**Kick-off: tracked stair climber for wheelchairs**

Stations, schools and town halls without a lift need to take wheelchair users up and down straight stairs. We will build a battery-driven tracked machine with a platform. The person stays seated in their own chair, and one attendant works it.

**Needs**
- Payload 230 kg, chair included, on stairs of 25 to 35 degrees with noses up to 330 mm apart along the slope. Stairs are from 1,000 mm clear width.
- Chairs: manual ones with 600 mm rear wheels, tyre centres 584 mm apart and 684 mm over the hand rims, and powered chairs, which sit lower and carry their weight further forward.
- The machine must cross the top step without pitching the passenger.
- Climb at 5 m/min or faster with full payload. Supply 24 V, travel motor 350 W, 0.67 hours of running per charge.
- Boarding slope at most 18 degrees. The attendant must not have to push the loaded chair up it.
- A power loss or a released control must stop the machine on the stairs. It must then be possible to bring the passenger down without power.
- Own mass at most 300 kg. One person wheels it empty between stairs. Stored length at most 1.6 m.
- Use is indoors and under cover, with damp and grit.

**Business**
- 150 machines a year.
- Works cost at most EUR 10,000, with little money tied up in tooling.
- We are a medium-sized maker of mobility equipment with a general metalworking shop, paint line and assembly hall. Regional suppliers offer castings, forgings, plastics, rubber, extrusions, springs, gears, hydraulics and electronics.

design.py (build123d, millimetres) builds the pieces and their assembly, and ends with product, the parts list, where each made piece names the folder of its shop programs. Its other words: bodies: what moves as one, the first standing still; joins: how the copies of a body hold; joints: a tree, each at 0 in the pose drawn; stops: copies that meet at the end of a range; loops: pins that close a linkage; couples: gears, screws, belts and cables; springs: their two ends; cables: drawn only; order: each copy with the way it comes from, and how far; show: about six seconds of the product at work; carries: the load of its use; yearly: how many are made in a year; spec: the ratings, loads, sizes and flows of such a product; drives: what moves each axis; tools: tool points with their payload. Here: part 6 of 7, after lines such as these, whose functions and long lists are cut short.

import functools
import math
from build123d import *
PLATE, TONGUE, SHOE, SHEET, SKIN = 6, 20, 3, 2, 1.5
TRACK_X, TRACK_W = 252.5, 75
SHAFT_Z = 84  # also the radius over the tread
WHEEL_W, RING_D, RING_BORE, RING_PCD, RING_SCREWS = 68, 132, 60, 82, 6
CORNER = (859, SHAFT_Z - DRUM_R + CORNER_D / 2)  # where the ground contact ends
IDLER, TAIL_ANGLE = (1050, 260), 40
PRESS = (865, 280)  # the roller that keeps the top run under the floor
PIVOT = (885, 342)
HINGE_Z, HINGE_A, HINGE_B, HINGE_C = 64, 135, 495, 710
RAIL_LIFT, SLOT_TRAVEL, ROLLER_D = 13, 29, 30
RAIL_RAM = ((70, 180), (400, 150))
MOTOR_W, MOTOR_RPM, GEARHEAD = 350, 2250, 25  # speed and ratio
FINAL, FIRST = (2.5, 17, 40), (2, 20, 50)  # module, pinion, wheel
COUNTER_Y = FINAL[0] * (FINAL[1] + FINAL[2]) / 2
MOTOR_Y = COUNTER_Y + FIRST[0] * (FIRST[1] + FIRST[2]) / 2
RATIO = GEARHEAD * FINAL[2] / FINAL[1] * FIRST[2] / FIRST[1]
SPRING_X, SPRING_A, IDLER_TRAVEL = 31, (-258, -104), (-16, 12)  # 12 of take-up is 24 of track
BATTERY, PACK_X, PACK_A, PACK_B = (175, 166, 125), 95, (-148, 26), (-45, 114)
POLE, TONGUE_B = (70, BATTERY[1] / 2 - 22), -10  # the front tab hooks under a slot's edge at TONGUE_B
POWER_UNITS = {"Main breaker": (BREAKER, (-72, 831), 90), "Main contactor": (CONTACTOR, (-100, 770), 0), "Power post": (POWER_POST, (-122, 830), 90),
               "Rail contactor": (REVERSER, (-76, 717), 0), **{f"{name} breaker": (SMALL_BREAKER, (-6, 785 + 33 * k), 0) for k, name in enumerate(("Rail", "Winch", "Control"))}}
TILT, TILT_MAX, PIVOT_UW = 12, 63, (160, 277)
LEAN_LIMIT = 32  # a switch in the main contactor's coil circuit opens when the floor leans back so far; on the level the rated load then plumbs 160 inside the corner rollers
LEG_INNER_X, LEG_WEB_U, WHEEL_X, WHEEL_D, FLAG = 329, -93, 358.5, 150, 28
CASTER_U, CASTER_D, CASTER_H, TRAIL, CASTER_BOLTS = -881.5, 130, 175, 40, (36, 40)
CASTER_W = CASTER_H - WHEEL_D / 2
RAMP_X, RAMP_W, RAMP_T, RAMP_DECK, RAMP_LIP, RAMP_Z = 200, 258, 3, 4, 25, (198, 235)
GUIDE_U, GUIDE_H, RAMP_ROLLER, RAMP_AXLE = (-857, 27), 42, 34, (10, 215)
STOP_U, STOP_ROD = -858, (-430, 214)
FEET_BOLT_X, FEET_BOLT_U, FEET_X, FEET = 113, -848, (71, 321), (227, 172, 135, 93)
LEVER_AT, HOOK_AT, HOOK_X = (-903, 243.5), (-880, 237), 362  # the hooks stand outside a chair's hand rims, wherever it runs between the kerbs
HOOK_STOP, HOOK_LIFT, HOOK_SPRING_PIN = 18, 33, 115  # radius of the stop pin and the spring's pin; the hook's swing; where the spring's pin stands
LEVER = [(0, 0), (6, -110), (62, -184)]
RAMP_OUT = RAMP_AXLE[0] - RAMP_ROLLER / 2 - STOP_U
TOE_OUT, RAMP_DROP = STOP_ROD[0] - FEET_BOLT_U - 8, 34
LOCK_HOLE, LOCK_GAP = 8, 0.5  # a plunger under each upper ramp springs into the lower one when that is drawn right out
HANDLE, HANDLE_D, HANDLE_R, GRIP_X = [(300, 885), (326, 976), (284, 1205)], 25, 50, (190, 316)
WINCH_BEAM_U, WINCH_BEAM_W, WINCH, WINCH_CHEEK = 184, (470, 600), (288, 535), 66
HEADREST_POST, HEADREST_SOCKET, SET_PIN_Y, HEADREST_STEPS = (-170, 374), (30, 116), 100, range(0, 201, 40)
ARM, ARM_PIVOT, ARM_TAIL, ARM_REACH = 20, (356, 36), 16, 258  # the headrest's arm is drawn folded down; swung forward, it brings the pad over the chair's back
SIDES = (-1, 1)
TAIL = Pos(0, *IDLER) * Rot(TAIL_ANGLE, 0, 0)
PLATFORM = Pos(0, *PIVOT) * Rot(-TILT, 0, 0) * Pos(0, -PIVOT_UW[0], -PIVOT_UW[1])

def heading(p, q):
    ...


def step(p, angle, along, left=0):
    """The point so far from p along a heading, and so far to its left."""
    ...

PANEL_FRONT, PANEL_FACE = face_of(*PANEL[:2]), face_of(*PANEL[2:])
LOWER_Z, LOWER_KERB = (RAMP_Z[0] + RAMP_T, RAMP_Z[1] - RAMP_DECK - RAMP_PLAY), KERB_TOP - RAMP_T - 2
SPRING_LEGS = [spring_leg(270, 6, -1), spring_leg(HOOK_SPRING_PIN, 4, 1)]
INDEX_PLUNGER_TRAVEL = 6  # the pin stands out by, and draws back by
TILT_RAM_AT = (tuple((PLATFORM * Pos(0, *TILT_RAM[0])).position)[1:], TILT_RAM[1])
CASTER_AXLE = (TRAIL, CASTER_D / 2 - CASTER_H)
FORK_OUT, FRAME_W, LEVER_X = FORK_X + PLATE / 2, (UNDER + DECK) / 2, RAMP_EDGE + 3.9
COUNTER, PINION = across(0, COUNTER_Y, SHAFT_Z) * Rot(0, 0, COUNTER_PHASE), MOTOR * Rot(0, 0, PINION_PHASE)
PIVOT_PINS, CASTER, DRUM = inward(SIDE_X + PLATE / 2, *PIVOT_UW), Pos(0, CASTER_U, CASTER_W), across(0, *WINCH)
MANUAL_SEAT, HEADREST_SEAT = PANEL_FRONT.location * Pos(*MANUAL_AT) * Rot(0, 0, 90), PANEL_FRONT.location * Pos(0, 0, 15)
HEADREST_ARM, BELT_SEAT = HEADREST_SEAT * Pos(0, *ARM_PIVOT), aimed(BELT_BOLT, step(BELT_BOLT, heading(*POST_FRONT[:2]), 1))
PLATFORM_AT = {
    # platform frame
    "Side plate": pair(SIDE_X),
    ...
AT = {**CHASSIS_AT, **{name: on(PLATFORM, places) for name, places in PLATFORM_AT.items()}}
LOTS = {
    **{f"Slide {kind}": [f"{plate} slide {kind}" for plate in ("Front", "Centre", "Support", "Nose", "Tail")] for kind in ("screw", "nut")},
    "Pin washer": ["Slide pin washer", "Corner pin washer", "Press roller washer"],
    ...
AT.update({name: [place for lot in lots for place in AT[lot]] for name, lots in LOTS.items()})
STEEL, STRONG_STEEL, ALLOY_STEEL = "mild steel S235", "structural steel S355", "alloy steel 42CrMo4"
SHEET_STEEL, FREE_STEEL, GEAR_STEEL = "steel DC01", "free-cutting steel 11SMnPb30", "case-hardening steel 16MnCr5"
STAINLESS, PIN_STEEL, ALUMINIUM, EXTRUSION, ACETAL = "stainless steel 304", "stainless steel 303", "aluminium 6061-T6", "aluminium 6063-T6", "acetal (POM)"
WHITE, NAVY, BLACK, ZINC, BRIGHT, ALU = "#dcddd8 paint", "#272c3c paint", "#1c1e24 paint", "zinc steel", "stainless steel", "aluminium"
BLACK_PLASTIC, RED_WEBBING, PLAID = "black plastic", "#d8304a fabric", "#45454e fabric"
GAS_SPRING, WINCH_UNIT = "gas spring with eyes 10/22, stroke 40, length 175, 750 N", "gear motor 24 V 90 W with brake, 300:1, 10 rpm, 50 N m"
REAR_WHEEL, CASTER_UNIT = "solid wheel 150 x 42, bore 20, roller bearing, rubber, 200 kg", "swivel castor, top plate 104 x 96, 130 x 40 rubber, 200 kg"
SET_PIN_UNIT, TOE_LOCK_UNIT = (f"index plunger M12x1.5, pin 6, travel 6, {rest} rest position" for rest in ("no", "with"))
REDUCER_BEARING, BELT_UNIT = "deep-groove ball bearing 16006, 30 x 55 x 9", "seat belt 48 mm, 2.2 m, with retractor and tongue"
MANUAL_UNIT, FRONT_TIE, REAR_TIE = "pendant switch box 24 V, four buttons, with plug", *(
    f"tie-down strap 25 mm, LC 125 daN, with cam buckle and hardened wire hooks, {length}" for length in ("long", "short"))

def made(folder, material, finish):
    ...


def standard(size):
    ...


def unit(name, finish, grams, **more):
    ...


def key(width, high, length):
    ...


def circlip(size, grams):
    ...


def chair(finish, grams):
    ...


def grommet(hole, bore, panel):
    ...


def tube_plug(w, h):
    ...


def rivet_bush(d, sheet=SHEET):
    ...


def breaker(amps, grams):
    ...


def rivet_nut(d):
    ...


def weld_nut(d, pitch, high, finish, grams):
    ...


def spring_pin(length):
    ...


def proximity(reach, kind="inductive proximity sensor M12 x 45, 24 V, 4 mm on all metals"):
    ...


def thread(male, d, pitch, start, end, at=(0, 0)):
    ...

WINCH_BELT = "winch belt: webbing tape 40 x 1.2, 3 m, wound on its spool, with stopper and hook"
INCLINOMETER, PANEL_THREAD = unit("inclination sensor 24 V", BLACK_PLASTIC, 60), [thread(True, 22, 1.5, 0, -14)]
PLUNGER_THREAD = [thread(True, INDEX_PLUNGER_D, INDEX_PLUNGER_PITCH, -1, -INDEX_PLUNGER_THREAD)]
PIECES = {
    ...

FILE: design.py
    "Terminal box": unit("terminal box 150 x 80 x 40, IP66, 36 terminals of 2.5 mm2 in two rows, 15 glands", "grey plastic", 420),
    "Upper unit screw": standard("ISO7380 M4x16"),
    "Main breaker": breaker(60, 130),
    "Rail breaker": breaker(25, 40),
    "Winch breaker": breaker(10, 40),
    "Control breaker": breaker(5, 40),
    "Main contactor": unit("sealed DC contactor 24 V 80 A, IP67, suppressed coil 0.3 A, two studs with boots", BLACK_PLASTIC, 250),
    "Rail contactor": unit("sealed reversing DC contactor 24 V 40 A, IP67, two suppressed coils 0.3 A", BLACK_PLASTIC, 400),
    "Power post": unit("terminal post 100 A, two separate studs M8 with boots", BLACK_PLASTIC, 70),
    "Battery tub": made("battery_tub", SHEET_STEEL, BLACK),
    "Battery handle": made("battery_handle", SHEET_STEEL, BLACK),
    "Battery tab": made("battery_tab", SHEET_STEEL, BLACK),
    "Battery lid": made("battery_lid", SHEET_STEEL, BLACK),
    "Battery bridge": made("battery_bridge", SHEET_STEEL, BLACK),
    "Battery pad": made("battery_pad", "foam", "black foam"),
    "Battery": unit("sealed lead battery 12 V 24 Ah, 175 x 166 x 125", "dark grey plastic", 8600,
        threads=[thread(False, 5, 0.8, BATTERY[2] + 5, BATTERY[2] - 4, (s * POLE[0], POLE[1])) for s in SIDES]),
    "Pack fuse": unit("terminal fuse 32 V 80 A with its M5 bolt", "red plastic", 15, threads=[thread(True, 5, 0.8, 0, -7)]),
    "Pole terminal": unit("battery terminal with its M5 bolt", BLACK_PLASTIC, 15, threads=[thread(True, 5, 0.8, 0, -7)]),
    "Pole guard": unit("self-adhesive insulating pad 40 x 40 x 2", "black rubber", 4, material="rubber"),
    "Battery lid screw": standard("TAPPING 4.2x9.5"),
    "Battery socket": unit("keyed two-pole panel socket 60 A, M22", BLACK_PLASTIC, 25, threads=PANEL_THREAD),
    "Socket ring": unit("fixing ring M22 x 1.5", "grey plastic", 4, threads=[thread(False, 22, 1.5, 0, 6)]),
    "Battery plug": unit("keyed two-pole plug 60 A", "red plastic", 30),
    "Battery knob": unit("star knob 30, M6 x 10", BLACK_PLASTIC, 14, threads=[thread(True, 6, 1, 0, -10)]),
    "Side plate": made("side_plate", STRONG_STEEL, WHITE),
    "Side tube": made("side_tube", STEEL, WHITE),
    "Front cross tube": made("front_cross_tube", STEEL, WHITE),
    "Cross tube": made("cross_tube", STRONG_STEEL, WHITE),
    "Spine": made("spine", STEEL, WHITE),
    "Floor bearer": made("floor_bearer", STEEL, WHITE),
    "Rear member": made("rear_member", STRONG_STEEL, WHITE),
    "Ramp guide": made("ramp_guide", STEEL, WHITE),
    "Leg plate": made("leg_plate", STEEL, WHITE),
    "Leg inner plate": made("leg_inner_plate", STEEL, WHITE),
    "Leg web": made("leg_web", STEEL, WHITE),
    "Brace plate": made("brace_plate", STEEL, WHITE),
    "Brace gusset": made("brace_gusset", STEEL, WHITE),
    "Brace": made("brace", STEEL, WHITE),
    "Ear": made("ear", STEEL, WHITE),
    "Caster seat": made("caster_seat", STEEL, WHITE),
    "Caster gusset": made("caster_gusset", STEEL, WHITE),
    "Pivot lug": made("pivot_lug", STRONG_STEEL, WHITE),
    "Tilt ram lug": made("tilt_ram_lug", STRONG_STEEL, WHITE),
    "Bearer cap": tube_plug(60, 30),
    "Rating plate": unit("self-adhesive rating plate 80 x 28, blank", ALU, 5, material="aluminium 1050-H14"),
    "Floor": made("floor", "aluminium 5052-H32", ALU),
    "Back wall": made("back_wall", STAINLESS, "brushed stainless steel"),
    "Grip tape": made("grip_tape", "rubber", "black rubber"),
    "Floor screw": standard("ISO7380 M5x16"),
    "Floor nut": rivet_nut(5),
    "Back wall screw": standard("ISO7380 M5x20"),
    "Back wall nut": rivet_nut(5),
    "Wall top screw": standard("ISO7380 M5x10"),
    "Wall top bush": rivet_bush(5, SHOE),
    "Rubber stop": unit("rubber buffer 30 x 36, stud M6 x 18", "black rubber", 40, material="rubber", threads=[thread(True, 6, 1, 0, -18)]),
    "Rubber stop nut": rivet_nut(6),
    "Rear wheel hub": unit(REAR_WHEEL, ZINC, 900),
    "Rear wheel tyre": unit(REAR_WHEEL, "black rubber", 330, material="rubber"),
    "Axle pin": made("axle_pin", STAINLESS, BRIGHT),
    "Axle flag": made("pin_flag", STAINLESS, BRIGHT),
    "Axle flag screw": standard("ISO7380 M6x10"),
    "Pivot pin": made("pivot_pin", STAINLESS, BRIGHT),
    "Pivot flag": made("pin_flag", STAINLESS, BRIGHT),
    "Pivot flag screw": standard("ISO4017 M6x10"),
    "Pivot pin ring": circlip(20, 1.3),
    "Caster plate": unit(CASTER_UNIT, ZINC, 520),
    "Caster fork": unit(CASTER_UNIT, ZINC, 720),
    "Caster hub": unit(CASTER_UNIT, ZINC, 420),
    "Caster tyre": unit(CASTER_UNIT, "black rubber", 280, material="rubber"),
    "Caster bolt": standard("ISO4017 M8x20"),
    "Platform nut": standard("ISO7040 M8"),
    "Guard": made("guard", STEEL, WHITE),
    "Guard spacer": made("guard_spacer", FREE_STEEL, ZINC),
    "Rear guard spacer": made("rear_guard_spacer", FREE_STEEL, ZINC),
    "Guard washer": standard("ISO7089 M8"),
    "Guard bolt": standard("ISO4017 M8x35"),
    "Upper ramp": made("upper_ramp", EXTRUSION, "black anodised aluminium"),
    "Lower ramp": made("lower_ramp", EXTRUSION, "black anodised aluminium"),
    "Ramp feet": made("ramp_feet", STEEL, BLACK),
    "Toe plate": made("toe_plate", STEEL, BLACK),
    "Toe flap": made("toe_flap", STRONG_STEEL, BLACK),
    "Flap sleeve": unit("stainless spacer 6.1 x 8 x 4", BRIGHT, 0.7),
    "Ramp washer": standard("ISO7089 M6"),
    "Ramp axle": made("ramp_axle", PIN_STEEL, BRIGHT),
    "Ramp roller": made("ramp_roller", ACETAL, "white plastic"),
    "Stop rod": made("stop_rod", PIN_STEEL, BRIGHT),
    "Feet bolt": standard("ISO4017 M6x25"),
    "Ramp nut": standard("ISO7040 M6"),
    "Toe screw": standard("ISO7380 M5x16"),
    "Toe nut": standard("ISO7040 M5"),
    "Toe lock nut": weld_nut(12, 1.5, 10, BLACK, 14),
    "Toe lock body": unit(TOE_LOCK_UNIT, ZINC, 16, threads=PLUNGER_THREAD),
    "Toe lock pin": unit(TOE_LOCK_UNIT, BLACK_PLASTIC, 16),
    "Wear tape": unit("self-adhesive slide tape 40 x 3, one edge bevelled", BLACK_PLASTIC, 28),
    "Ramp stop": made("ramp_stop", STRONG_STEEL, BLACK),
    "Hook plate": made("hook_plate", STRONG_STEEL, BLACK),
    "Ramp stop screw": standard("ISO7380 M5x16"),
    "Ramp stop nut": standard("ISO7040 M5"),
    "Ramp hook": made("ramp_hook", STAINLESS, BRIGHT),
    "Hook stud": standard("STUD M6x30"),
    "Hook sleeve": unit("stainless spacer 6.1 x 8 x 14", BRIGHT, 2.3),
    "Hook stop": unit("self-clinching pin 6 x 20, steel, with knurled flush head", ZINC, 4.5),
    "Hook spring pin": spring_pin(16),
    "Hook spring": unit("torsion spring, wire 1.5, coil 12, 5 turns, legs 20, fitted 45 degrees wound up", BRIGHT, 3.2, material="stainless spring steel 301", flexible=True),
    "Pull lever": made("pull_lever", STEEL, BLACK),
    "Lever grip": unit("push-on grip for 17 x 4 flat bar", "#c8321e plastic", 25, material="TPE"),
    "Hook spool": made("hook_spool", PIN_STEEL, BRIGHT),
    "Lever screw": standard("ISO7380 M6x55"),
    "Post plate": made("post_plate", STRONG_STEEL, WHITE),
    "Post shim": made("post_shim", STAINLESS, BRIGHT),
    "Post front web": made("post_front_web", STEEL, WHITE),
    "Post rear web": made("post_rear_web", STEEL, WHITE),
    "Belt anchor": made("belt_anchor", STEEL, WHITE),
    "Winch beam": made("winch_beam", STEEL, WHITE),
    "Panel box": made("panel_box", STEEL, WHITE),
    "Right handle": made("right_handle", STEEL, WHITE),
    "Left handle": made("left_handle", STEEL, WHITE),
    "Handle pin": made("handle_pin", PIN_STEEL, "grey steel"),
    "Handle pin ring": circlip(20, 1.3),
    "Post washer": unit("large washer ISO 7093 10.5 x 30 x 2.5", ZINC, 12, material=STEEL),
    "Post bolt": standard("ISO4017 M10x16"),
    "Panel cover": made("panel_cover", SHEET_STEEL, WHITE),
    "Grip": unit("handle grip for 25 tube", "black rubber", 45, material="rubber"),
    "Run switch": unit("bar-end push button 24 V, hold to run, in a rubber plug", "black rubber", 18, material="rubber"),
    "Emergency stop": unit("emergency stop button 22 mm, twist release, 2 NC", "red plastic", 30, threads=PANEL_THREAD),
    "Key switch": unit("key switch 22 mm, 24 V", "chrome", 30, threads=PANEL_THREAD),
    "Selector": unit("selector switch 22 mm, three positions", BLACK_PLASTIC, 30, threads=PANEL_THREAD),
    "Bend button": unit("push button 22 mm", "green plastic", 30, threads=PANEL_THREAD),
    "Battery gauge": unit("battery gauge 24 V, 22 mm mount", BLACK_PLASTIC, 30, threads=PANEL_THREAD),
    "Contact block": unit("contact block with fixing ring M22 x 1.5", "grey plastic", 30, threads=[thread(False, 22, 1.5, 0, -14)]),
    "Lamp": unit("pilot lamp 10 mm, LED 24 V", "orange plastic", 5, threads=[thread(True, 10, 0.75, 0, -14)]),
    "Lamp nut": standard("ISO4035 M10x0.75"),
    "Controller": unit("programmable controller 24 V 5 W, 32 inputs, 16 outputs of 0.5 A, with its backup cell", "grey plastic", 300),
    "Floor level sensor": INCLINOMETER,
    "Sounder": unit("voice sounder 24 V 1 W", BLACK_PLASTIC, 50),
    "Winch contactor": unit("reversing DC contactor 24 V with 6 A breaker", BLACK_PLASTIC, 120),
    "Lean switch": unit(f"damped tilt switch 24 V 1 A, opens at {LEAN_LIMIT} degrees", BLACK_PLASTIC, 50),
    "Shelf screw": standard("ISO7380 M4x10"),
    "Manual box": unit(MANUAL_UNIT, "light grey plastic", 190),
    "Manual plug": unit(MANUAL_UNIT, "blue plastic", 20),
    "Manual lead grommet": grommet(10, 5.5, SHEET),
    "Loom grommet": grommet(20, 15, SHOE),
    "Release handle": unit("T handle for a Bowden cable, spring return, stroke 30, sleeve M12 x 1", BLACK_PLASTIC, 60, threads=[thread(True, 12, 1, 0, -16)]),
    "Release grommet": grommet(12.3, 5.5, SHOE),
    "Manual box screw": standard("ISO7380 M4x10"),
    "Headrest socket": made("headrest_socket", STEEL, WHITE),
    "Headrest post": made("headrest_post", STEEL, BLACK),
    "Headrest cheek": made("headrest_cheek", STEEL, BLACK),
    "Headrest arm": made("headrest_arm", STEEL, BLACK),
    "Arm cap": tube_plug(ARM, ARM),
    "Arm washer": unit("fibre friction washer 6.4 x 18 x 2.5", "brown fibre", 0.7, material="phenolic laminate"),
    "Arm nut": weld_nut(6, 1, 5, BLACK, 2.5),
    "Arm knob": unit("star knob 30, M6 x 35", BLACK_PLASTIC, 19, threads=[thread(True, 6, 1, 0, -35)]),
    "Arm stop": spring_pin(30),
    "Headrest plate": made("headrest_plate", STEEL, BLACK),
    "Headrest cap": tube_plug(25, 25),
    "Headrest pad": unit("upholstered headrest pad 212 x 108", "black foam", 160, material="foam"),
    "Set pin nut": weld_nut(12, 1.5, 10, WHITE, 14),
    "Set pin body": unit(SET_PIN_UNIT, ZINC, 16, threads=PLUNGER_THREAD),
    "Set pin": unit(SET_PIN_UNIT, BLACK_PLASTIC, 16),
    "Headrest stop": spring_pin(30),
    "Seat belt": unit(BELT_UNIT, BLACK_PLASTIC, 520),
    "Belt tongue": unit(BELT_UNIT, "chrome", 60),
    "Belt buckle": unit("seat belt buckle on a stalk, with switch 24 V 2 A", BLACK_PLASTIC, 220),
    "Seat belt bolt": standard("ISO7380 M8x25"),
    "Winch base": made("winch_base", STEEL, WHITE),
    "Winch cheek": made("winch_cheek", STEEL, WHITE),
    "Fairlead bar": made("fairlead_bar", PIN_STEEL, BRIGHT),
    "Winch bolt": standard("ISO4017 M10x16"),
    "Winch drum": made("winch_drum", ALUMINIUM, ALU),
    "Winch bearing unit": made("winch_bearing_unit", ALUMINIUM, ALU),
    "Winch bush": unit("flanged composite bush 30 x 34 x 16, flange 42", "tin-plated steel", 32),
    "Winch unit screw": standard("ISO4762 M6x16"),
    "Winch motor": unit(WINCH_UNIT, "black paint", 2700),
    "Winch motor shaft": unit(WINCH_UNIT, BRIGHT, 150),
    "Winch motor screw": standard("ISO4762 M6x25"),
    "Drum key": key(5, 5, 32),
    "Winch belt": unit(WINCH_BELT, "black fabric", 150, material="fabric"),
    "Belt pin": standard("ISO2338 8x100"),
    "Winch hook": unit(WINCH_BELT, BLACK_PLASTIC, 70),
    "Winch switch": proximity(18),
    "Winch cover": made("winch_cover", SHEET_STEEL, WHITE),
    "Winch cover screw": standard("ISO7380 M5x8"),
    "Winch cover bush": rivet_bush(5, SHOE),
    "Eye bolt": unit("eye bolt DIN 580 M8", ZINC, 50, threads=[thread(True, 8, 1.25, 0, -13)]),
    "Front strap": unit(FRONT_TIE, RED_WEBBING, 30, material="fabric"),
    "Front strap buckle": unit(FRONT_TIE, ZINC, 50),
    "Front strap hook": unit(FRONT_TIE, ZINC, 40),
    "Rear strap": unit(REAR_TIE, RED_WEBBING, 30, material="fabric"),
    "Rear strap buckle": unit(REAR_TIE, ZINC, 50),
    "Rear strap hook": unit(REAR_TIE, ZINC, 40),
    "Chair frame": chair("polished aluminium", 6500),
    "Chair wheel": chair("polished aluminium", 1300),
    "Chair tyre": chair("grey rubber", 500),
    "Chair caster": chair(BLACK_PLASTIC, 300),
    "Chair seat": chair(PLAID, 400),
    "Chair back": chair(PLAID, 350),
    "Chair calf strap": chair(PLAID, 80),
    "Chair footplate": chair(BLACK_PLASTIC, 250),
    "Chair arm pad": chair(BLACK_PLASTIC, 120),
    "Chair side guard": chair("dark grey plastic", 150),
    "Chair brake": chair("polished aluminium", 180),
    "Chair brake knob": chair(BLACK_PLASTIC, 15),
    "Chair hand brake": chair(BLACK_PLASTIC, 70),
    "Chair grip": chair(BLACK_PLASTIC, 30),
}


# ======================================================================== copies, joins, steps
HANDS = {-1: "right", 1: "left"}
COPIES = {name: [f"{name}-{k + 1}" for k in range(len(places))] for name, places in AT.items()}
for piece, lots in LOTS.items():
    rest = iter(COPIES[piece])
    COPIES.update({lot: [next(rest) for _ in AT[lot]] for lot in lots})


def copies(*names):
    """All copies of these pieces or lots; a name that ends in a number is one copy."""
    return [copy for name in names for copy in COPIES.get(name, [name])]


def place_of(copy):
    name, number = copy.rsplit("-", 1)
    return AT[name][int(number) - 1]


def side_of(copy):
    x = round(place_of(copy).position.X)
    return (x > 0) - (x < 0)


def side(s, *names):
    return [copy for copy in copies(*names) if side_of(copy) == s]


def join(how, name, *others):
    """Joins each copy of name to the others' copies on its own side of the machine, or in the middle."""
    return [[a, b, how] for a in copies(name) for b in copies(*others) if side_of(a) * side_of(b) >= 0]


def join_each(how, name, other):
    """Joins each copy of name to the nearest copy of other."""
    return [[a, min(copies(other), key=lambda b: (place_of(a).position - place_of(b).position).length), how] for a in copies(name)]


def spot(frame, *p):
    return [round(v, 3) + 0 for v in (frame * Pos(*p or (0, 0, 0))).position]


def way(frame, *v):
    return [round(v, 6) + 0 for v in (frame * Pos(*v)).position - frame.position]


def put(names, direction, travel=40):
    return [{"put": copies(*names.split(", ")) if isinstance(names, str) else names, "from": list(direction), "travel": travel}]


def axially(names, sign=1, travel=40):
    """Each copy comes along its own z: from its head's side, or (sign = -1) from the other."""
    steps = []
    for name in names.split(", ") if isinstance(names, str) else [names]:
        ways = {}
        for copy in copies(name) if isinstance(name, str) else name:
            ways.setdefault(tuple(way(place_of(copy), 0, 0, sign)), []).append(copy)
        steps += [s for direction, batch in ways.items() for s in put(batch, direction, travel)]
    return steps


def then(steps, direction, travel):
    """The same steps, for copies that first come along direction to where their last move begins."""
    return [{"put": s["put"], "path": [[v * s["travel"] for v in s["from"]], [v * travel for v in direction]]} for s in steps]


def sideways(names, sign=1, travel=40):
    """Each copy comes from its own side of the machine, or (sign = -1) from the middle."""
    return [step_ for name in names.split(", ") for s in SIDES if side(s, name) for step_ in put(side(s, name), (sign * s, 0, 0), travel)]


def first(*names):
    return [{"put": copies(*names)}]


def group(name, steps, direction=None, travel=0, path=None):
    return [{"group": name, "steps": steps}, {"put": ["@" + name], **({"path": path} if path else {"from": list(direction), "travel": travel})}]


def in_place(names, how):
    return [{"put": [copy], "in_place": how} for copy in copies(*names.split(", "))]


def hinge(name, parent, child, at, axis=(1, 0, 0), **more):
    return {"name": name, "type": "hinge", "on": parent, "moves": child, "at": list(at), "axis": list(axis), **more}


def slide(name, parent, child, at, axis, span, **more):
    return {**hinge(name, parent, child, at, axis, range=list(span), **more), "type": "slide"}


def ram_way(ends):
    return [0, *step((0, 0), heading(*ends), 1)]

X, MINUS_X, Y, MINUS_Y, Z, MINUS_Z = (1, 0, 0), (-1, 0, 0), (0, 1, 0), (0, -1, 0), (0, 0, 1), (0, 0, -1)
AFT, FORE, UP, DOWN = (way(PLATFORM, *v) for v in (Y, MINUS_Y, Z, MINUS_Z))
TAIL_OUT, TAIL_UP, TAIL_DOWN = (way(TAIL, *v) for v in (Y, Z, MINUS_Z))
HEADREST_UP = way(PLATFORM * HEADREST_SEAT, *Y)

BODIES = {
    "chassis": copies("Side beam"),
    "drive shaft": copies("Drive shaft", "Shaft bearing inner", "Reducer bearing inner", "Shaft sleeve", "Shaft collar", "Gear sleeve", "Counter wheel",
                          "Counter set screw", "Output gear", "Gear key", "Sprocket", "Sprocket key", "Sprocket ring", "Sprocket ring screw", "Sprocket washer", "Sprocket bolt"),
    "counter shaft": copies("Counter shaft", "Second gear", "Second key", "Gear washer", "Counter bearing inner"),
    "pinion": copies("Input pinion", "Pinion key", "Pinion ring", "Gearhead output"),
    "rotor": copies("Motor rotor", "Gearhead input", "Brake disc"),
    "front rail": copies("Rail tube", "Rail cheek", "Front shoe", "Rail cross tube", "Rail lever", "Rail flag", "Front slide", "Front slide screw", "Front slide nut",
        "Rail pin", "Rail pin ring",
                         "Cylinder pin-2", "Cylinder pin ring-2"),
    "rail barrel": copies("Rail cylinder"), "rail rod": copies("Rail piston rod"), "tilt barrel": copies("Tilt cylinder", "Lowering valve", "Pressure sensor"),
    "tilt rod": copies("Tilt piston rod"),
    "caster fork": copies("Caster fork"), "caster wheel": copies("Caster hub", "Caster tyre"),
    "ramp rollers": copies("Ramp roller"), "upper ramps": copies("Upper ramp", "Ramp feet", "Ramp axle", "Feet bolt", "Feet nut", "Toe lock nut", "Toe lock body"),
    "lower ramps": copies("Lower ramp", "Toe plate", "Toe screw", "Toe nut", "Stop rod", "Lever washer", "Hook spool", "Lever screw", "Lever nut", "Flap sleeve", "Flap washer"),
    "toe flap": copies("Toe flap"),
    "winch drum": copies("Winch drum", "Winch motor shaft", "Drum key", "Winch belt", "Belt pin"),
    "set pin": copies("Set pin"), "headrest arm": copies("Headrest arm", "Arm cap", "Headrest plate", "Headrest pad"),
    "headrest": copies("Headrest post", "Headrest cheek", "Headrest cap", "Headrest stop", "Arm washer", "Arm nut", "Arm knob", "Arm stop"),
    **{f"spring rod {k}": [copy] for k, copy in enumerate(copies("Gas spring rod"), 1)},
    **{f"{hand} {body}": side(s, *names) for s, hand in HANDS.items() for body, names in {
        "centre rail": ("Centre rail", "Centre shoe", "Centre slide", "Centre slide screw", "Centre slide nut", "Middle bush", "Slide bush", "Slide pin",
            "Slide pin washer", "Slide pin ring", "Slide pin plug", "Slide roller"),
        "carrier": ("Idler fork", "Guide rod", "Fork bolt", "Fork dowel", "Guide rod ring", "Idler axle", "Idler washer", "Idler bolt", "Idler collar", "Idler sleeve",
            "Idler bearing inner", "Spring pin", "Spring pin ring", "Draw nut", "Draw bolt", "Draw lock nut"),
        "idler": ("Idler", "Idler ring", "Idler ring screw", "Idler bearing outer", "Idler spacer", "Idler snap ring"),
        "corner roller": ("Corner roller", "Corner bush"), "press roller": ("Press roller",), "wheel": ("Rear wheel hub", "Rear wheel tyre"),
        "hook": ("Ramp hook", "Hook spring pin"), "toe lock": ("Toe lock pin",), "lever": ("Pull lever", "Lever grip")}.items()},
}
BODIES["platform"] = [c for c in copies(*PLATFORM_AT, "Cylinder pin-3", "Cylinder pin ring-3") if not any(c in body for body in BODIES.values())]

# Every screw in a tapped hole, rivet nut or rivet bush is set with medium threadlocker; all nuts on screws have nylon inserts, but for the draw bolts' lock nuts.
JOINS = [
    # drive frame
    *join("weld", "Side beam", "Front tube", "Upper tube", "Front plate", "Tower plate", "Nose post"), *join("weld", "Front plate", "Nose post"),
    *join("weld", "Tower plate", "Anchor tube", "Battery tray", "Pivot boss", "Support sole", "Tail sole", "Rail stub-3", "Rail stub-4"),
    *join("weld", "Outer cheek", "Support sole", "Tail sole", "Rail stub-3", "Rail stub-4"),
    *[j for name in ("Front plate", "Nose tongue", "Nose shoe") for j in join("weld", name, "Rail stub-1", "Rail stub-2")],
    *join("weld", "Front tube", "Rail ram lug", "Sensor plate", "Switch tab"), *join("weld", "Anchor tube", "Anchor lug"), *join("weld", "Upper tube", "Breaker plate"),
    *join("weld", "Control case", "Front case end", "Rear case end"), *join("glue", "Control lid", "Control gasket"),
    # rails and carriers
    *join("weld", "Rail tube", "Rail cheek", "Front shoe", "Rail cross tube"), *join("weld", "Rail cross tube", "Rail lever", "Rail flag"),
    *join("weld", "Front shoe", "Rail cheek"), *join("weld", "Centre rail", "Centre shoe"),
    *join("press", "Pivot boss", "Pivot bush"), *join("press", "Nose tongue", "Nose bush"), *join("press", "Centre rail", "Middle bush", "Slide bush"),
    *join("press", "Corner roller", "Corner bush"), *join("press", "Guide block", "Guide bush"), *join("press", "Idler", "Idler bearing outer"),
    *join("press", "Guide rod", "Fork dowel"), *join("weld", "Idler fork", "Draw nut"),
    *join_each("press", "Rail pin", "Rail cheek"), *join("press", "Corner pin", "Tower plate"), *join("press", "Anchor pin", "Outer cheek"),
    *[[pin, f"{name}-1", "press"] for pin, name in zip(copies("Cylinder pin"), ("Rail ram lug", "Rail lever", "Tilt ram lug", "Anchor lug"))],
    # drive; the rings of the 6005 and 6004 bearings are transition fits, held by sleeves, shoulders and snap rings
    *join("press", "Reducer cover", "Shaft seal", "Reducer dowel", "Counter bearing outer-2", "Reducer bearing outer"),
    *join("press", "Reducer case", "Counter bearing outer-1"),
    *join("press", "Counter shaft", "Counter bearing inner", "Second gear"), *join("press", "Drive shaft", "Shaft bearing inner", "Reducer bearing inner", "Output gear"),
    *[[f"Shaft housing-{k % 2 + 1}", copy, "press"] for k, copy in enumerate(copies("Shaft bearing outer"))],  # the left pair can creep along their seat
    *join("overmould", "Track", "Track cords", "Track facing"),
    # circlips
    *[[ring, pin, "snap"] for name in ("Rail pin", "Cylinder pin", "Slide pin", "Corner pin", "Guide rod", "Handle pin", "Pivot pin") for ring,
        pin in zip(copies(name + " ring"), copies(name))],
    *join("snap", "Spring pin ring", "Spring pin"), *join("snap", "Anchor pin ring", "Anchor pin"), *join("snap", "Press roller ring", "Roller axle"),
    *join("snap", "Idler snap ring", "Idler"), *join("snap", "Pinion ring", "Gearhead output"), *[[f"Housing ring-{k}", f"Shaft housing-{k}", "snap"] for k in (1, 2)],
    *join("snap", "Housing O-ring", "Shaft housing-1"),  # it is stretched into its groove
    # end caps, clips, self-clinching parts
    *[[cap, tube, "press"] for cap, tube in zip(copies("Beam cap", "Bearer cap", "Headrest cap", "Arm cap"),
        copies("Side beam", "Side beam", "Nose post", "Floor bearer", "Headrest post", "Headrest arm"))],
    *join("glue", "Side beam", "Loom clip"), *join("glue", "Leg plate-2", "Rating plate"), *join("press", "Control case", "Board spacer"),
    *join("press", "Hook plate", "Hook stud", "Hook stop"),
    # rivet bushes and rivet nuts are pushed in and then upset behind the wall
    *join("press", "Control case", "Control unit bush", "Control lid bush"), *join("press", "Panel cover", "Shelf bush", "Panel cover bush"),
    *join("press", "Panel box", "Manual box bush"),
    *join("press", "Winch beam", "Wall top bush", "Winch cover bush"), *join("press", "Battery tray", "Knob bush"),
    *join("press", "Side beam", "Side cover nut", "Control case nut"), *join("press", "Front tube", "Front cover nut"), *join("press", "Upper tube", "Upper unit nut"),
    *join_each("press", "Floor nut", "Floor bearer"), *join("press", "Rear member", "Back wall nut"), *join_each("press", "Rubber stop nut", "Cross tube"),
    *[[f"{hand.title()} side cover-1", copy, "press"] for s, hand in HANDS.items() for copy in side(s, "Cover bush")],
    # battery packs
    *join("weld", "Battery tub", "Battery handle", "Battery tab"), *join("weld", "Battery lid", "Battery bridge"),
    *join("glue", "Battery bridge", "Battery pad"), *join("glue", "Battery lid", "Pole guard"),
    ["Battery plug-1", "Battery socket-1", "press"], ["Battery plug-2", "Battery socket-3", "press"],  # held by their contact springs, and pulled by hand
    # platform
    *join("weld", "Side tube", "Front cross tube", "Cross tube", "Side plate", "Leg plate", "Leg inner plate", "Leg web", "Brace plate", "Brace gusset", "Rear member"),
    *join("weld", "Side plate", "Front cross tube", "Rear member", "Leg plate", "Ear"), *join("weld", "Leg web", "Leg plate", "Leg inner plate", "Brace"),
    *join("weld", "Brace plate", "Brace", "Brace gusset"), *join("weld", "Rear member", "Floor bearer", "Pivot lug"),
    *join("weld", "Side tube", "Floor bearer-3", "Floor bearer-4"), *join("weld", "Cross tube", "Floor bearer-1", "Floor bearer-2"),
    *join("weld", "Cross tube-1", *copies("Spine")[:4]), *join("weld", "Cross tube-2", *copies("Spine")[4:], "Tilt ram lug"),
    *join("weld", "Front cross tube", "Caster gusset", *copies("Spine")[:4]), *join("weld", "Caster seat", "Caster gusset"),
    *join_each("weld", "Ramp guide", "Floor bearer"), *join("weld", "Front cross tube", "Ramp guide"), *join("glue", "Floor", "Grip tape"),
    *join("glue", "Front cross tube", "Wear tape"),
    *join("weld", "Axle pin", "Axle flag"), *join("weld", "Pivot pin", "Pivot flag"),
    *join("press", "Upper ramp", "Ramp axle"), *join("press", "Lower ramp", "Stop rod"), *join("press", "Pull lever", "Lever grip"),
    *join("weld", "Ramp feet", "Toe lock nut"), *[[f"Ramp stop-{k}", f"Hook plate-{k}", "weld"] for k in (1, 2)], *join("press", "Ramp hook", "Hook spring pin"),
    # handle frame and winch
    *join("weld", "Post plate", "Post front web", "Post rear web", "Belt anchor", "Winch beam", "Panel box"), *join("press", "Side plate", "Handle pin"),
    ["Right handle-1", "Post plate-1", "weld"], ["Left handle-1", "Post plate-2", "weld"],
    *[[f"{hand.title()} handle-1", copy, "press"] for s, hand in HANDS.items() for copy in side(s, "Grip", "Run switch")],
    *join("weld", "Headrest socket", "Panel box", "Set pin nut"), *join("weld", "Headrest post", "Headrest cheek"), *join("weld", "Headrest cheek-1", "Arm nut"),
    *join("weld", "Headrest arm", "Headrest plate"), *join("glue", "Headrest plate", "Headrest pad"),
    *join("press", "Headrest post", "Headrest stop"), *[["Headrest cheek-1", copy, "press"] for copy in copies("Arm stop")],
    *join("weld", "Winch base", "Winch cheek"), *join("press", "Winch cheek", "Fairlead bar"),
    *join("press", "Winch bearing unit", "Winch bush"), *join("press", "Winch drum", "Belt pin"), *join("linked", "Winch drum", "Winch belt"),
    *join("press", "Winch hook", "Winch beam"),  # parked: the wound-in belt draws the stopper into the slot, and a hand pulls it out
    # the wheelchair and its straps; the front ones are parked on the guards
    *join("linked", "Ear", "Front strap hook-1", "Front strap hook-2"), *join("linked", "Guard", "Front strap hook-3", "Front strap hook-4"),
    *join("linked", "Front strap", "Front strap hook"),
    *join("linked", "Eye bolt", "Rear strap hook-1", "Rear strap hook-2"), *join("linked", "Chair frame", "Rear strap hook-3", "Rear strap hook-4"),
]

LIFTED_HOOKS = {f"{hand} hook": HOOK_LIFT for hand in HANDS.values()}
OUT_LOCKS = {f"{hand} toe lock": INDEX_PLUNGER_TRAVEL - LOCK_GAP for hand in HANDS.values()}
ARM_RISE, FLAP_RISE = 120, 196  # the post is set so high before the arm swings; the flap folds right over on to the kerbs
JOINTS = [
    hinge("travel", "chassis", "drive shaft", (0, 0, SHAFT_Z)),
    hinge("counter shaft", "chassis", "counter shaft", (0, COUNTER_Y, SHAFT_Z)),
    hinge("pinion", "chassis", "pinion", (0, MOTOR_Y, SHAFT_Z)),
    hinge("rotor", "chassis", "rotor", (0, MOTOR_Y, SHAFT_Z)),
    hinge("rail bend", "chassis", "front rail", (0, HINGE_A, HINGE_Z), range=[0, RAIL_LIFT]),
    hinge("rail barrel", "chassis", "rail barrel", (0, *RAIL_RAM[0]), range=[-1, 12]),
    slide("rail stroke", "rail barrel", "rail rod", (0, *RAIL_RAM[1]), ram_way(RAIL_RAM), (-26.5, 0.5)),  # the cylinder's own ends stop the rail
    hinge("tilt", "chassis", "platform", (0, *PIVOT), MINUS_X, range=[-TILT, TILT_MAX - TILT]),
    hinge("tilt barrel", "platform", "tilt barrel", (0, *TILT_RAM_AT[0]), range=[-10, 25]),
    slide("tilt stroke", "tilt barrel", "tilt rod", (0, *TILT_RAM_AT[1]), ram_way(TILT_RAM_AT), (-61, 219)),
    hinge("caster swivel", "platform", "caster fork", spot(PLATFORM, 0, CASTER_U, CASTER_W), UP, holds_by="hand"),
    hinge("caster wheel", "caster fork", "caster wheel", spot(PLATFORM * CASTER, 0, *CASTER_AXLE)),
    # Stowed, the two sprung hooks hold both ramp stages. Drawn out by hand, the lower stage locks and both drop until the toe lies on the floor
    slide("ramps", "platform", "ramp rollers", spot(PLATFORM, 0, *RAMP_AXLE), FORE, (0, RAMP_OUT), after=LIFTED_HOOKS, holds_by="hand"),
    hinge("ramp drop", "ramp rollers", "upper ramps", spot(PLATFORM, 0, *RAMP_AXLE), range=[0, RAMP_DROP], after={**LIFTED_HOOKS, "ramps": RAMP_OUT}, holds_by="hand"),
    slide("toe", "upper ramps", "lower ramps", spot(PLATFORM, 0, *STOP_ROD), FORE, (0, TOE_OUT), after=LIFTED_HOOKS, holds_by="hand"),
    hinge("toe flap", "lower ramps", "toe flap", spot(PLATFORM, 0, *LEVER_AT), MINUS_X, range=[0, FLAP_RISE], holds_by="hand"),
    slide("set pin", "platform", "set pin", spot(AT["Set pin"][0]), X, (0, INDEX_PLUNGER_TRAVEL), holds_by=["Set pin body-1", "Set pin-1"]),
    slide("headrest", "platform", "headrest", spot(PLATFORM * HEADREST_SEAT), HEADREST_UP, (0, HEADREST_SOCKET[1] - HEADREST_POST[0]),
        after={"set pin": INDEX_PLUNGER_TRAVEL}, comes_out=True,
          holds_by=["Set pin-1", "Headrest post-1"]),
    hinge("headrest arm", "headrest", "headrest arm", spot(PLATFORM * HEADREST_ARM), MINUS_X, range=[0, 90], after={"set pin": INDEX_PLUNGER_TRAVEL, "headrest": ARM_RISE},
          holds_by=["Arm washer-1", "Headrest arm-1"]),
    hinge("winch", "platform", "winch drum", spot(PLATFORM, 0, *WINCH)),
    *[slide(f"gas spring {k}", "chassis", f"spring rod {k}", spot(place), TAIL_OUT, IDLER_TRAVEL) for k, place in enumerate(AT["Gas spring rod"], 1)],
    *[joint for s, hand in HANDS.items() for joint in (
        hinge(f"{hand} knee", "front rail", f"{hand} centre rail", (s * TRACK_X, HINGE_B, HINGE_Z), range=[-36, 0]),
        slide(f"{hand} tensioner", "chassis", f"{hand} carrier", (s * TRACK_X, *IDLER), TAIL_OUT, IDLER_TRAVEL, holds_by=[f"Idler-{(s + 3) // 2}", f"Track facing-{(s + 3) // 2}"]),
        hinge(f"{hand} idler", f"{hand} carrier", f"{hand} idler", (s * TRACK_X, *IDLER)),
        hinge(f"{hand} corner roller", "chassis", f"{hand} corner roller", (s * TRACK_X, *CORNER)),
        hinge(f"{hand} press roller", "chassis", f"{hand} press roller", (s * TRACK_X, *PRESS)),
        hinge(f"{hand} wheel", "platform", f"{hand} wheel", spot(PLATFORM, s * WHEEL_X, 0, 0)),
        hinge(f"{hand} hook", "platform", f"{hand} hook", spot(PLATFORM, s * HOOK_X, *HOOK_AT), MINUS_X, range=[0, HOOK_LIFT]),
        slide(f"{hand} toe lock", "upper ramps", f"{hand} toe lock", spot(PLATFORM, s * RAMP_X, FEET_BOLT_U, LOWER_Z[0]), UP, (-LOCK_GAP, INDEX_PLUNGER_TRAVEL - LOCK_GAP),
              after={**LIFTED_HOOKS, "toe": TOE_OUT}, holds_by=side(s, "Toe lock body", "Toe lock pin")),
        hinge(f"{hand} lever", "lower ramps", f"{hand} lever", spot(PLATFORM, s * LEVER_X, *LEVER_AT), slack=True, holds_by="hand"))],
]

STOPS = [
    {"joint": "tilt", "at": -TILT, "between": ["Rubber stop-1", "Right side cover-1"]}, {"joint": "headrest", "at": 0, "between": ["Headrest stop-1", "Headrest socket-1"]},
    {"joint": "ramps", "at": RAMP_OUT, "between": ["Ramp roller-1", "Ramp stop-1"]}, {"joint": "ramps", "at": 0, "between": ["Ramp roller-1", "Rear member-1"]},
    {"joint": "toe", "at": TOE_OUT, "between": ["Stop rod-1", "Feet bolt-1"]}, {"joint": "toe", "at": 0, "between": ["Toe plate-1", "Upper ramp-1"]},
    *[stop for k, hand in enumerate(HANDS.values(), 1) for stop in (
        {"joint": f"{hand} tensioner", "at": IDLER_TRAVEL[0], "between": [f"Guide rod-{k}", f"Guide block-{k}"]},
        {"joint": f"{hand} tensioner", "at": IDLER_TRAVEL[1], "between": [f"Guide rod ring-{k}", f"Guide block-{k}"]},
        *[{"joint": f"{hand} hook", "at": end, "between": [f"Ramp hook-{k}", f"Hook stop-{k}"]} for end in (0, HOOK_LIFT)])],
    {"joint": "toe flap", "at": 0, "between": ["Toe flap-1", "Toe plate-1"]}, {"joint": "toe flap", "at": FLAP_RISE, "between": ["Toe flap-1", "Upper ramp-1"]},
    *[{"joint": "headrest arm", "at": end, "between": ["Headrest arm-1", copy]} for end, copy in zip((0, 90), copies("Arm stop"))],
]

# each hook's spring gives 3 N at its tip when it is shut, and 6 when it is lifted
SPRINGS = [{"copy": copy, "from": ["platform", spot(place_of(copy), *SPRING_LEGS[0][1])], "to": [f"{hand} hook", spot(place_of(copy), *SPRING_LEGS[1][1])]}
           for copy, hand in zip(copies("Hook spring"), HANDS.values())]

LOOPS = [
    {"between": ["rail rod", "front rail"], "at": [0, *RAIL_RAM[1]], "axis": list(X)},
    {"between": ["tilt rod", "chassis"], "at": [0, *TILT_RAM_AT[1]], "axis": list(X)},
    *[{"between": [f"spring rod {k}", f"{HANDS[side_of(copy)]} carrier"], "at": spot(place_of(copy)), "axis": list(X)} for k, copy in enumerate(copies("Gas spring rod"), 1)],
    *[{"type": "slot", "between": ["chassis", f"{hand} centre rail"], "at": [s * TRACK_X, HINGE_C, HINGE_Z], "axis": list(X), "along": list(Y)} for s, hand in HANDS.items()],
]

COUPLES = [
    {"follows": "counter shaft", "drive": "travel", "ratio": -FINAL[2] / FINAL[1], "between": ["Counter shaft-1", "Output gear-1"]},
    {"follows": "pinion", "drive": "counter shaft", "ratio": -FIRST[2] / FIRST[1], "between": ["Input pinion-1", "Second gear-1"]},
    {"follows": "rotor", "drive": "pinion", "ratio": GEARHEAD, "between": ["Gearhead input-1", "Gearhead output-1"], "unit": True},
    *[{"follows": f"{hand} {wheel.lower()}", "drive": "travel", "between": [f"{wheel}-{k}", f"Sprocket-{k}"], "belt": f"Track facing-{k}"}
      for k, hand in enumerate(HANDS.values(), 1) for wheel in ("Idler", "Corner roller")],
    *[{"follows": f"{hand} press roller", "drive": "travel", "between": [f"Press roller-{k}", f"Sprocket-{k}"], "belt": f"Track-{k}", "crossed": True} for k,
        hand in enumerate(HANDS.values(), 1)],
]

DRIVES = [
    # 124 degrees a second is the 8.3 m/min downstairs; loaded and upstairs it is 92, or 6.1 m/min. The rated load on 35 degrees asks 228 N m
    # with the tooth fabric's friction of 0.2: 116 % of the motor's continuous rating, for the minute that a flight takes. The brake holds twice what that slope asks
    {"joint": "travel", "by": ["Motor stator-1", "Motor rotor-1"], "rated": round(0.9 * RATIO * MOTOR_W / (MOTOR_RPM * math.pi / 30)), "peak": 395, "speed": 124,
        "brake": True},
    # the cylinders have no brakes: their check valves hold them
    {"joint": "rail bend", "by": ["Rail cylinder-1", "Rail piston rod-1"], "rated": 1760, "peak": 1980, "speed": 4, "brake": True},  # 16 kN on an arm of 110 to 121
    {"joint": "tilt", "by": ["Tilt cylinder-1", "Tilt piston rod-1"], "rated": 1800, "peak": 2160, "speed": 4, "brake": True},  # 10 kN on an arm of 180 to 290
    # a chair's wheels ask 1,163 N at the floor's front edge, where the coil's radius is 37: 43 N m
    {"joint": "winch", "by": ["Winch motor-1", "Winch motor shaft-1"], "rated": 50, "peak": 80, "speed": 60, "brake": True},
]


def housing_steps(k):
    inner, outer = ([f"Shaft bearing inner-{n}", f"Shaft bearing outer-{n}"] for n in (k, k + 2))
    out, back = (2 * k - 3, 0, 0), (3 - 2 * k, 0, 0)
    return group(f"housing {k}", first(f"Shaft housing-{k}") + put("Housing shim-2", back, 110) * (k == 1) + put(outer, back, 110) + put(f"Housing spacer-{k}", back, 100)
                 + put(f"Shaft sleeve-{k}", back, 100) + put(inner, back) + put("Housing shim-1", back, 20) * (k == 1) + put(f"Housing ring-{k}", back, 15)
                 + put("Housing O-ring", back, 15) * (k == 1), out, 155)


# No fitting force passes through the reducer's balls: both shafts are built up with their bearings (the 16006 stands 1 off its shoulder), and go into the cover together,
# in mesh. Cover and case are warmed to 100 C, so the outer rings slide in
DRIVE_STEPS = [
    *first("Reducer cover"), *put("Shaft seal", MINUS_X, 50), *put("Reducer dowel", MINUS_X, 20),
    *group("shafts", first("Drive shaft") + axially("Gear key", 1, 10) + put("Output gear", MINUS_X, 190) + put("Reducer bearing outer, Reducer bearing inner", X, 370)
        + group("counter", first("Counter shaft") + axially("Second key", 1, 10) + put("Second gear", X, 50) + put("Gear washer", X, 25)
                + put("Counter bearing outer-2, Counter bearing inner-2", X, 20) + put("Counter bearing outer-1, Counter bearing inner-1", MINUS_X, 20), Y, 60), MINUS_X, 400),
    *group("gearhead", first("Gearhead case", "Gearhead output", "Gearhead input") + put("Pinion key", way(PINION, *Y), 10) + put("Input pinion", MINUS_X, 50)
        + put("Pinion ring", MINUS_X, 10), X, 60),
    *axially("Gearhead screw"), *put("Motor stator, Motor rotor", X), *axially("Motor tie bolt", 1, 140), *put("Brake body, Brake disc, Brake lever", X), *axially("Brake screw", 1, 50),
    *put("Gear sleeve", MINUS_X, 160), *put("Reducer case", MINUS_X, 190), *axially("Reducer screw", 1, 70),
    *axially("Sealing ring, Oil plug"),
    *put("Counter wheel", X, 170), *axially("Counter set screw"), *housing_steps(1), *housing_steps(2),
]


def rail_steps(k):
    s = 2 * k - 3
    return group(f"centre rail {k}", first(f"Centre rail-{k}") + put(f"Centre shoe-{k}", MINUS_Z) + put(f"Middle bush-{k}, Slide bush-{k}", (s, 0, 0))
        + put(f"Centre slide-{k}", MINUS_Z)
                 + axially(side(s, "Centre slide screw")) + axially(side(s, "Centre slide nut")), path=[[0, 6, 0], [0, 0, 200]])


def carrier_steps(k):
    s = 2 * k - 3
    out, back = (s, 0, 0), (-s, 0, 0)
    bearings = [[f"Idler bearing inner-{n}", f"Idler bearing outer-{n}"] for n in (k, k + 2)]
    rings, screws = side(s, "Idler ring"), side(s, "Idler ring screw")
    return [
        *group(f"guide {k}", first(f"Guide block-{k}") + axially(side(s, "Guide bush")) + axially(f"Draw bolt-{k}", 1, 125)
               + axially(f"Draw lock nut-{k}", -1), TAIL_OUT, 250),
        *then(axially(side(s, "Guide bolt")[:2], 1, 28), TAIL_DOWN, 160),
        *axially(side(s, "Guide bolt")[2:]),
        *group(f"carrier {k}", first(f"Guide rod-{k}") + put(side(s, "Fork dowel"), TAIL_OUT, 15)
               + group(f"fork {k}", first(f"Idler fork-{k}") + axially(f"Draw nut-{k}"), TAIL_OUT, 40) + axially(f"Fork bolt-{k}") + put(f"Spring pin-{k}", out, 110)
               + [s_ for n in (2 * k - 1, 2 * k) for s_ in put(f"Gas spring tube-{n}, Gas spring rod-{n}", (1 - 2 * (n % 2), 0, 0), 35)]
               + axially(side(s, "Spring pin ring"), 1, 25), TAIL_OUT, 260),
        *axially(f"Guide rod ring-{k}", 1, 12), *put(f"Anchor pin-{k}", out, 130), *axially(side(s, "Anchor pin ring"), 1, 10),
        *group(f"idler {k}", first(f"Idler-{k}") + put(bearings[0], out, 70) + put(f"Idler spacer-{k}", out, 60) + put(f"Idler sleeve-{k}", out, 60) + put(bearings[1], out)
               + put(f"Idler snap ring-{k}", out, 15) + axially(rings) + axially(screws) + put(f"Idler collar-{k}", back) + put(f"Idler collar-{k + 2}", out), TAIL_OUT, 120),
        *put(f"Idler axle-{k}", back, 105), *axially(f"Idler washer-{k}, Idler bolt-{k}"),
    ]


def pack_steps(k):
    s = 2 * k - 3
    lid = (first(f"Battery lid-{k}") + put(f"Battery bridge-{k}", TAIL_DOWN) + put(side(s, "Battery pad", "Pole guard"), TAIL_DOWN) + axially(side(s, "Battery socket"))
           + axially(side(s, "Socket ring")))
    return group(f"pack {k}", first(f"Battery tub-{k}") + put(f"Battery handle-{k}, Battery tab-{k}", TAIL_OUT) + put(f"Battery tab-{k + 2}", way(TAIL, *MINUS_Y))
                 + put(f"Battery-{k}", TAIL_UP, 150) + axially(f"Pack fuse-{k}, Pole terminal-{k}")
                 + group(f"lid {k}", lid, TAIL_UP, 40) + axially(side(s, "Battery lid screw")) + axially(f"Battery plug-{k}"), TAIL_OUT, 260)


CONTROL_STEPS = [
    *first("Control case"), *put("Front case end", MINUS_Y), *put("Rear case end", Y), *axially("Control unit bush, Control lid bush"), *put("Board spacer", MINUS_Z, 20),
    *axially("Rail switch, Bend switch"), *axially("Rail switch nut"), *put("Speed controller, Travel relay, Creep resistor", Z, 120), *axially("Control unit screw"),
    *put("Driver board", Z, 100), *axially("Board screw"),
    *group("control lid", first("Control lid") + put("Control gasket", MINUS_Z) + axially("Supply gland, Motor gland, Loom gland, Gland nut, Loom gland nut"), Z, 40),
    *axially("Control lid screw"),
]

HEADREST_DOWN = way(PLATFORM * HEADREST_SEAT, *MINUS_Y)
HEAD_STEPS = [
    *first("Headrest post"), *sideways("Headrest cheek"), *axially("Arm nut, Headrest cap, Headrest stop, Arm stop"),
    *group("arm", first("Headrest arm") + put("Headrest plate", HEADREST_DOWN) + put("Headrest pad", HEADREST_DOWN) + axially("Arm cap"), HEADREST_DOWN, 60),
    *put("Arm washer", HEADREST_UP), *axially("Arm knob"),
]

HANDLE_STEPS = [
    *first("Winch beam"), *sideways("Post plate"), *sideways("Post front web, Post rear web", -1, 60), *sideways("Belt anchor"), *put("Panel box", UP, 150),
    *put("Right handle, Left handle", way(PLATFORM, *ram_way(HANDLE[:2])), 120), *put("Headrest socket", FORE), *axially("Set pin nut"),
    *axially("Manual box bush, Wall top bush, Winch cover bush, Manual lead grommet, Loom grommet, Release grommet", 1, 10), *axially("Release handle", 1, 80),
    *axially("Release handle nut", 1, 72), *sideways("Grip", -1, 130), *axially("Run switch"),
    *axially("Emergency stop, Key switch, Selector, Bend button, Battery gauge, Lamp"), *axially("Contact block", -1, 16), *axially("Lamp nut", 1, 22),
    *group("shelf", first("Panel cover") + axially("Panel cover bush", 1, 10)
        + axially("Shelf bush, Controller, Floor level sensor, Sounder, Winch contactor, Lean switch, Shelf screw"), way(PLATFORM * PANEL_FRONT.location, *MINUS_Y), 100),
    *axially("Panel cover screw"), *put("Manual box, Manual plug", FORE), *axially("Manual box screw"),
    *group("headrest", HEAD_STEPS, HEADREST_UP, 300), *put("Set pin body, Set pin", X),
    *group("winch frame", first("Winch base") + put("Winch cheek", AFT) + put("Fairlead bar", X, 140), AFT, 160), *axially("Winch bolt"),
    *group("drum", first("Winch drum") + put("Belt pin", MINUS_X, 110) + in_place("Winch belt", "wound"), AFT, 120),
    *[s for k in (1, 2) for s in group(f"winch bearing {k}", first(f"Winch bearing unit-{k}") + axially(f"Winch bush-{k}"), (2 * k - 3, 0, 0), 40)],
    *axially("Winch unit screw, Winch switch"), *group("winch motor", first("Winch motor", "Winch motor shaft") + axially("Drum key", 1, 10), X, 60),
    *then(axially("Winch motor screw", 1, 215), AFT, 150),
    *put("Winch cover", AFT, 160), *axially("Winch cover screw, Eye bolt, Eye nut"),
]

RAMP_STEPS = [
    *first("Ramp feet"), *axially("Toe lock nut"), *put("Upper ramp", UP), *sideways("Ramp axle", 1, 280), *axially("Ramp roller"),
    *[s for k in (1, 2) for s in group(f"lower ramp {k}", first(f"Lower ramp-{k}") + put(f"Stop rod-{k}", X, 250), FORE, 720)],
    *axially("Feet nut", 1, 16), *axially("Feet bolt"), *put("Toe plate", FORE, 60), *axially("Toe screw"), *axially("Toe nut", 1, 10),
    *[s for k in (1, 2) for s in put(f"Toe lock body-{k}, Toe lock pin-{k}", DOWN)],
]

PLATFORM_STEPS = [
    *first("Front cross tube"), *put("Side tube", UP), *put("Cross tube", UP), *put("Spine", UP), *put("Rear member", UP), *put("Floor bearer", UP),
    *put("Ramp guide", UP, 70),
    *sideways("Side plate"), *put("Leg inner plate", DOWN), *put("Leg web", DOWN, 160), *sideways("Leg plate"), *put("Brace plate", DOWN), *put("Brace gusset", DOWN),
    *put("Brace", DOWN, 80),
    *put("Ear", UP), *put("Caster gusset", DOWN), *put("Caster seat", DOWN), *put("Pivot lug", AFT), *put("Tilt ram lug", DOWN),
    *then(axially("Bearer cap", 1, 14), UP, 100), *put("Wear tape", UP), *put("Rating plate", X, 10),
    *axially("Floor nut, Back wall nut, Rubber stop nut, Rubber stop", 1, 25),
    *[s for k in (1, 2) for s in put(f"Rear wheel hub-{k}, Rear wheel tyre-{k}", DOWN, 120)
        + group(f"axle {k}", first(f"Axle pin-{k}") + axially(f"Axle flag-{k}", -1), (3 - 2 * k, 0, 0), 75)],
    *axially("Axle flag screw"), *put("Caster plate, Caster fork, Caster hub, Caster tyre", DOWN), *axially("Caster bolt"), *axially("Caster nut", 1, 12),
    *group("ramps", RAMP_STEPS, FORE, 900),
    *[s for k in (1, 2) for s in group(f"ramp stop {k}", first(f"Ramp stop-{k}") + put(f"Hook plate-{k}", FORE)
        + axially(f"Hook stud-{k}, Hook stop-{k}", -1, 35), FORE, 60)],
    *axially("Ramp stop screw"), *axially("Ramp stop nut", 1, 10), *put("Toe flap", FORE, 60), *axially("Flap sleeve", -1, 10), *axially("Flap washer", 1, 10),
    *axially("Lever screw", 1, 60), *axially("Lever washer", 1, 55),
    *[s for k in (1, 2) for s in group(f"lever {k}", first(f"Pull lever-{k}") + put(f"Lever grip-{k}", way(PLATFORM, *ram_way(LEVER[1:])), 80), (2 * k - 3, 0, 0), 55)],
    *axially("Hook spool", 1, 55), *axially("Lever nut, Hook sleeve", 1, 30),
    *[s for k in (1, 2) for s in group(f"hook {k}", first(f"Ramp hook-{k}") + axially(f"Hook spring pin-{k}", 1, 20), (2 * k - 3, 0, 0), 30)],
    *sideways("Hook spring", 1, 30), *axially("Hook washer, Hook nut", 1, 20),
    *put("Floor", UP), *put("Grip tape", UP), *axially("Floor screw"),
    *group("handle frame", HANDLE_STEPS, UP, 200), *put("Post shim", UP, 200), *axially("Handle pin", -1, 25), *axially("Handle pin ring", 1, 10),
    *axially("Post washer, Post bolt", 1, 25),
]

ORDER = [
    # weld the drive frame
    *first("Front tube"), *sideways("Side beam"), *put("Upper tube", Z), *sideways("Front plate, Tower plate"), *put("Nose post", MINUS_Z),
    *put("Anchor tube", MINUS_Z, 120), *put("Battery tray", TAIL_OUT, 200),
    *put("Rail ram lug, Sensor plate", Y), *put("Switch tab", MINUS_Z), *put("Anchor lug", MINUS_Y, 70), *put("Breaker plate", Z),
    *sideways("Pivot boss, Rail stub, Support sole, Tail sole, Outer cheek, Nose shoe"), *put("Nose tongue", Y),
    *axially(copies("Beam cap")[:2] + copies("Beam cap")[4:], 1, 20), *then(axially(copies("Beam cap")[2:4], 1, 14), Z, 300),
    *axially("Side cover nut, Control case nut, Front cover nut, Upper unit nut, Knob bush", 1, 20), *sideways("Loom clip", -1, 20),
    *[s for k in (1, 2) for s in group(f"corner {k}", first(f"Corner roller-{k}") + axially(side(2 * k - 3, "Corner bush")), MINUS_Z, 70)],
    *axially("Corner pin", -1, 130), *axially("Corner pin washer, Corner pin ring", 1, 12),
    *axially("Pivot bush, Nose bush"), *put("Nose slide, Support slide", MINUS_Z), *put("Tail slide", TAIL_DOWN),
    *axially("Nose slide screw, Support slide screw, Tail slide screw"), *axially("Nose slide nut, Support slide nut, Tail slide nut", 1, 10),
    *axially("Counter switch, Counter switch nut"),
    # the drive goes in from below
    *group("drive", DRIVE_STEPS, MINUS_Z, 170), *axially("Housing screw"), *put("Reducer stay", MINUS_Z, 100), *axially("Stay bolt", 1, 80),
    # rails
    *group("front rail", first("Rail cross tube") + sideways("Rail tube")
        + [s for k, copy in enumerate(copies("Rail cheek")) for s in put(copy, (MINUS_Y, Y)[k % 2], 70)] + put("Front shoe", MINUS_Z) + put("Rail lever", Z)
        + put("Rail flag", MINUS_Y) + put("Front slide", MINUS_Z)
           + axially("Front slide screw, Front slide nut"), path=[[0, 45, 0], [0, 0, -200]]),
    *rail_steps(1), *rail_steps(2), *axially("Rail pin", -1, 50), *axially("Rail pin ring", 1, 10),
    *axially("Slide roller", 1, 50), *axially("Slide pin", -1, 130), *axially("Slide pin washer, Slide pin ring, Slide pin plug, Cheek buffer, Cheek screw", 1, 12),
    *put("Rail cylinder, Rail piston rod", Z, 100), *axially("Cylinder pin-1, Cylinder pin-2", -1, 45), *axially("Cylinder pin ring-1, Cylinder pin ring-2", 1, 10),
    # carriers, sprockets and tracks
    *carrier_steps(1), *carrier_steps(2), *sideways("Roller axle"), *axially("Roller axle bolt"), *sideways("Press roller", 1, 90),
    *axially("Press roller washer, Press roller ring", 1, 12),
    *sideways("Shaft collar", 1, 90), *put("Sprocket key", Y, 10),
    *[s for k in (1, 2) for s in group(f"sprocket {k}", first(f"Sprocket-{k}") + axially(side(2 * k - 3, "Sprocket ring")[:1])
        + axially(side(2 * k - 3, "Sprocket ring screw")[:RING_SCREWS]), (2 * k - 3, 0, 0), 100)],
    *axially("Sprocket washer, Sprocket bolt"),
    # the endless track, with its fabric and cords cured into it, is slipped on from the side while the draw bolt holds the idler in and the sprocket's outer ring is off
    *in_place("Track facing, Track cords, Track", "wound"),
    *[step_ for s in SIDES for step_ in axially(side(s, "Sprocket ring")[1:]) + axially(side(s, "Sprocket ring screw")[RING_SCREWS:])],
    # electrics and covers
    *sideways("Stair sensor-1, Stair sensor-2"), *sideways("Stair sensor-3, Stair sensor-4", -1), *put("Stair sensor-5", Y, 25),
    *axially("Tower grommet", 1, 12), *axially("Stair sensor screw", 1, 28), *axially("Chassis level sensor, Upper unit screw", 1, 25),
    *put(copies(*POWER_UNITS, "Terminal box"), Z, 60), *axially("Power unit screw", 1, 50),
    *group("control case", CONTROL_STEPS, MINUS_Z, 170), *sideways("Control case spacer", 1, 30), *axially("Control case screw", 1, 50),
    *[s for k, hand in zip(SIDES, ("Right", "Left")) for s in group(f"{hand.lower()} cover", first(f"{hand} side cover") + axially(side(k, "Cover bush")), Z, 60)],
    *axially("Side cover screw"), *put("Front cover", Z, 80), *axially("Front cover screw, Cover screw"),
    # the platform on the chassis
    *put("Tilt cylinder, Tilt piston rod, Lowering valve, Pressure sensor", way(Pos(), *ram_way(TILT_RAM_AT[::-1])), 60), *axially("Cylinder pin-4", -1, 45), *axially("Cylinder pin ring-4", 1, 10),
    *group("platform", PLATFORM_STEPS, Z, 420),
    *[s for k in (1, 2) for s in group(f"pivot {k}", first(f"Pivot pin-{k}") + axially(f"Pivot flag-{k}", -1), (2 * k - 3, 0, 0), 230)], *axially("Pivot flag screw"),
    *axially("Pivot pin ring", 1, 10),
    {"put": ["Cylinder pin-3"], "path": [[-75, 0, 0], [0, 0, -50], [0, -700, 0]]}, *axially("Cylinder pin ring-3", 1, 10), *then(put("Back wall", FORE, 45), UP, 300),
    *axially("Back wall screw, Wall top screw, Winch hook"),
    *sideways("Guard spacer, Rear guard spacer, Guard"), *axially("Guard washer, Guard bolt"), *then(axially(copies("Guard nut")[:2], 1, 30), UP, 100),
    *then(axially(copies("Guard nut")[2:], 1, 60), AFT, 120),
    *put("Seat belt, Belt tongue", MINUS_X, 90), *put("Belt buckle", X, 90), *axially("Seat belt bolt"), *axially("Seat belt nut", 1, 150),
    *pack_steps(1), *pack_steps(2), *axially("Battery knob"),
    # the wheelchair rolls on and is strapped down
    *put(copies(*[name for name in AT if name.startswith("Chair")]), FORE, 1100),
    *[{"put": [copy], "path": [way(place_of(copy), 0, -8.8, 0), way(place_of(copy), -60, 0, 0)]} for copy in copies("Front strap hook")],
    *[{"put": [copy], "path": [way(place_of(copy), 0, back, 0), way(place_of(copy), -70, 0, 0), way(PLATFORM, 0, aside, 0), way(PLATFORM, 0, 0, 700)]}
      for copy, back, aside in zip(copies("Rear strap hook"), (8.8, 8.8, -8.8, -8.8), (-50, -50, 220, 220))],
    *[s for name in copies("Front strap", "Rear strap") for s in (*in_place(name, "tied"), {"put": [name.replace("-", " buckle-")], "along": name})],
]
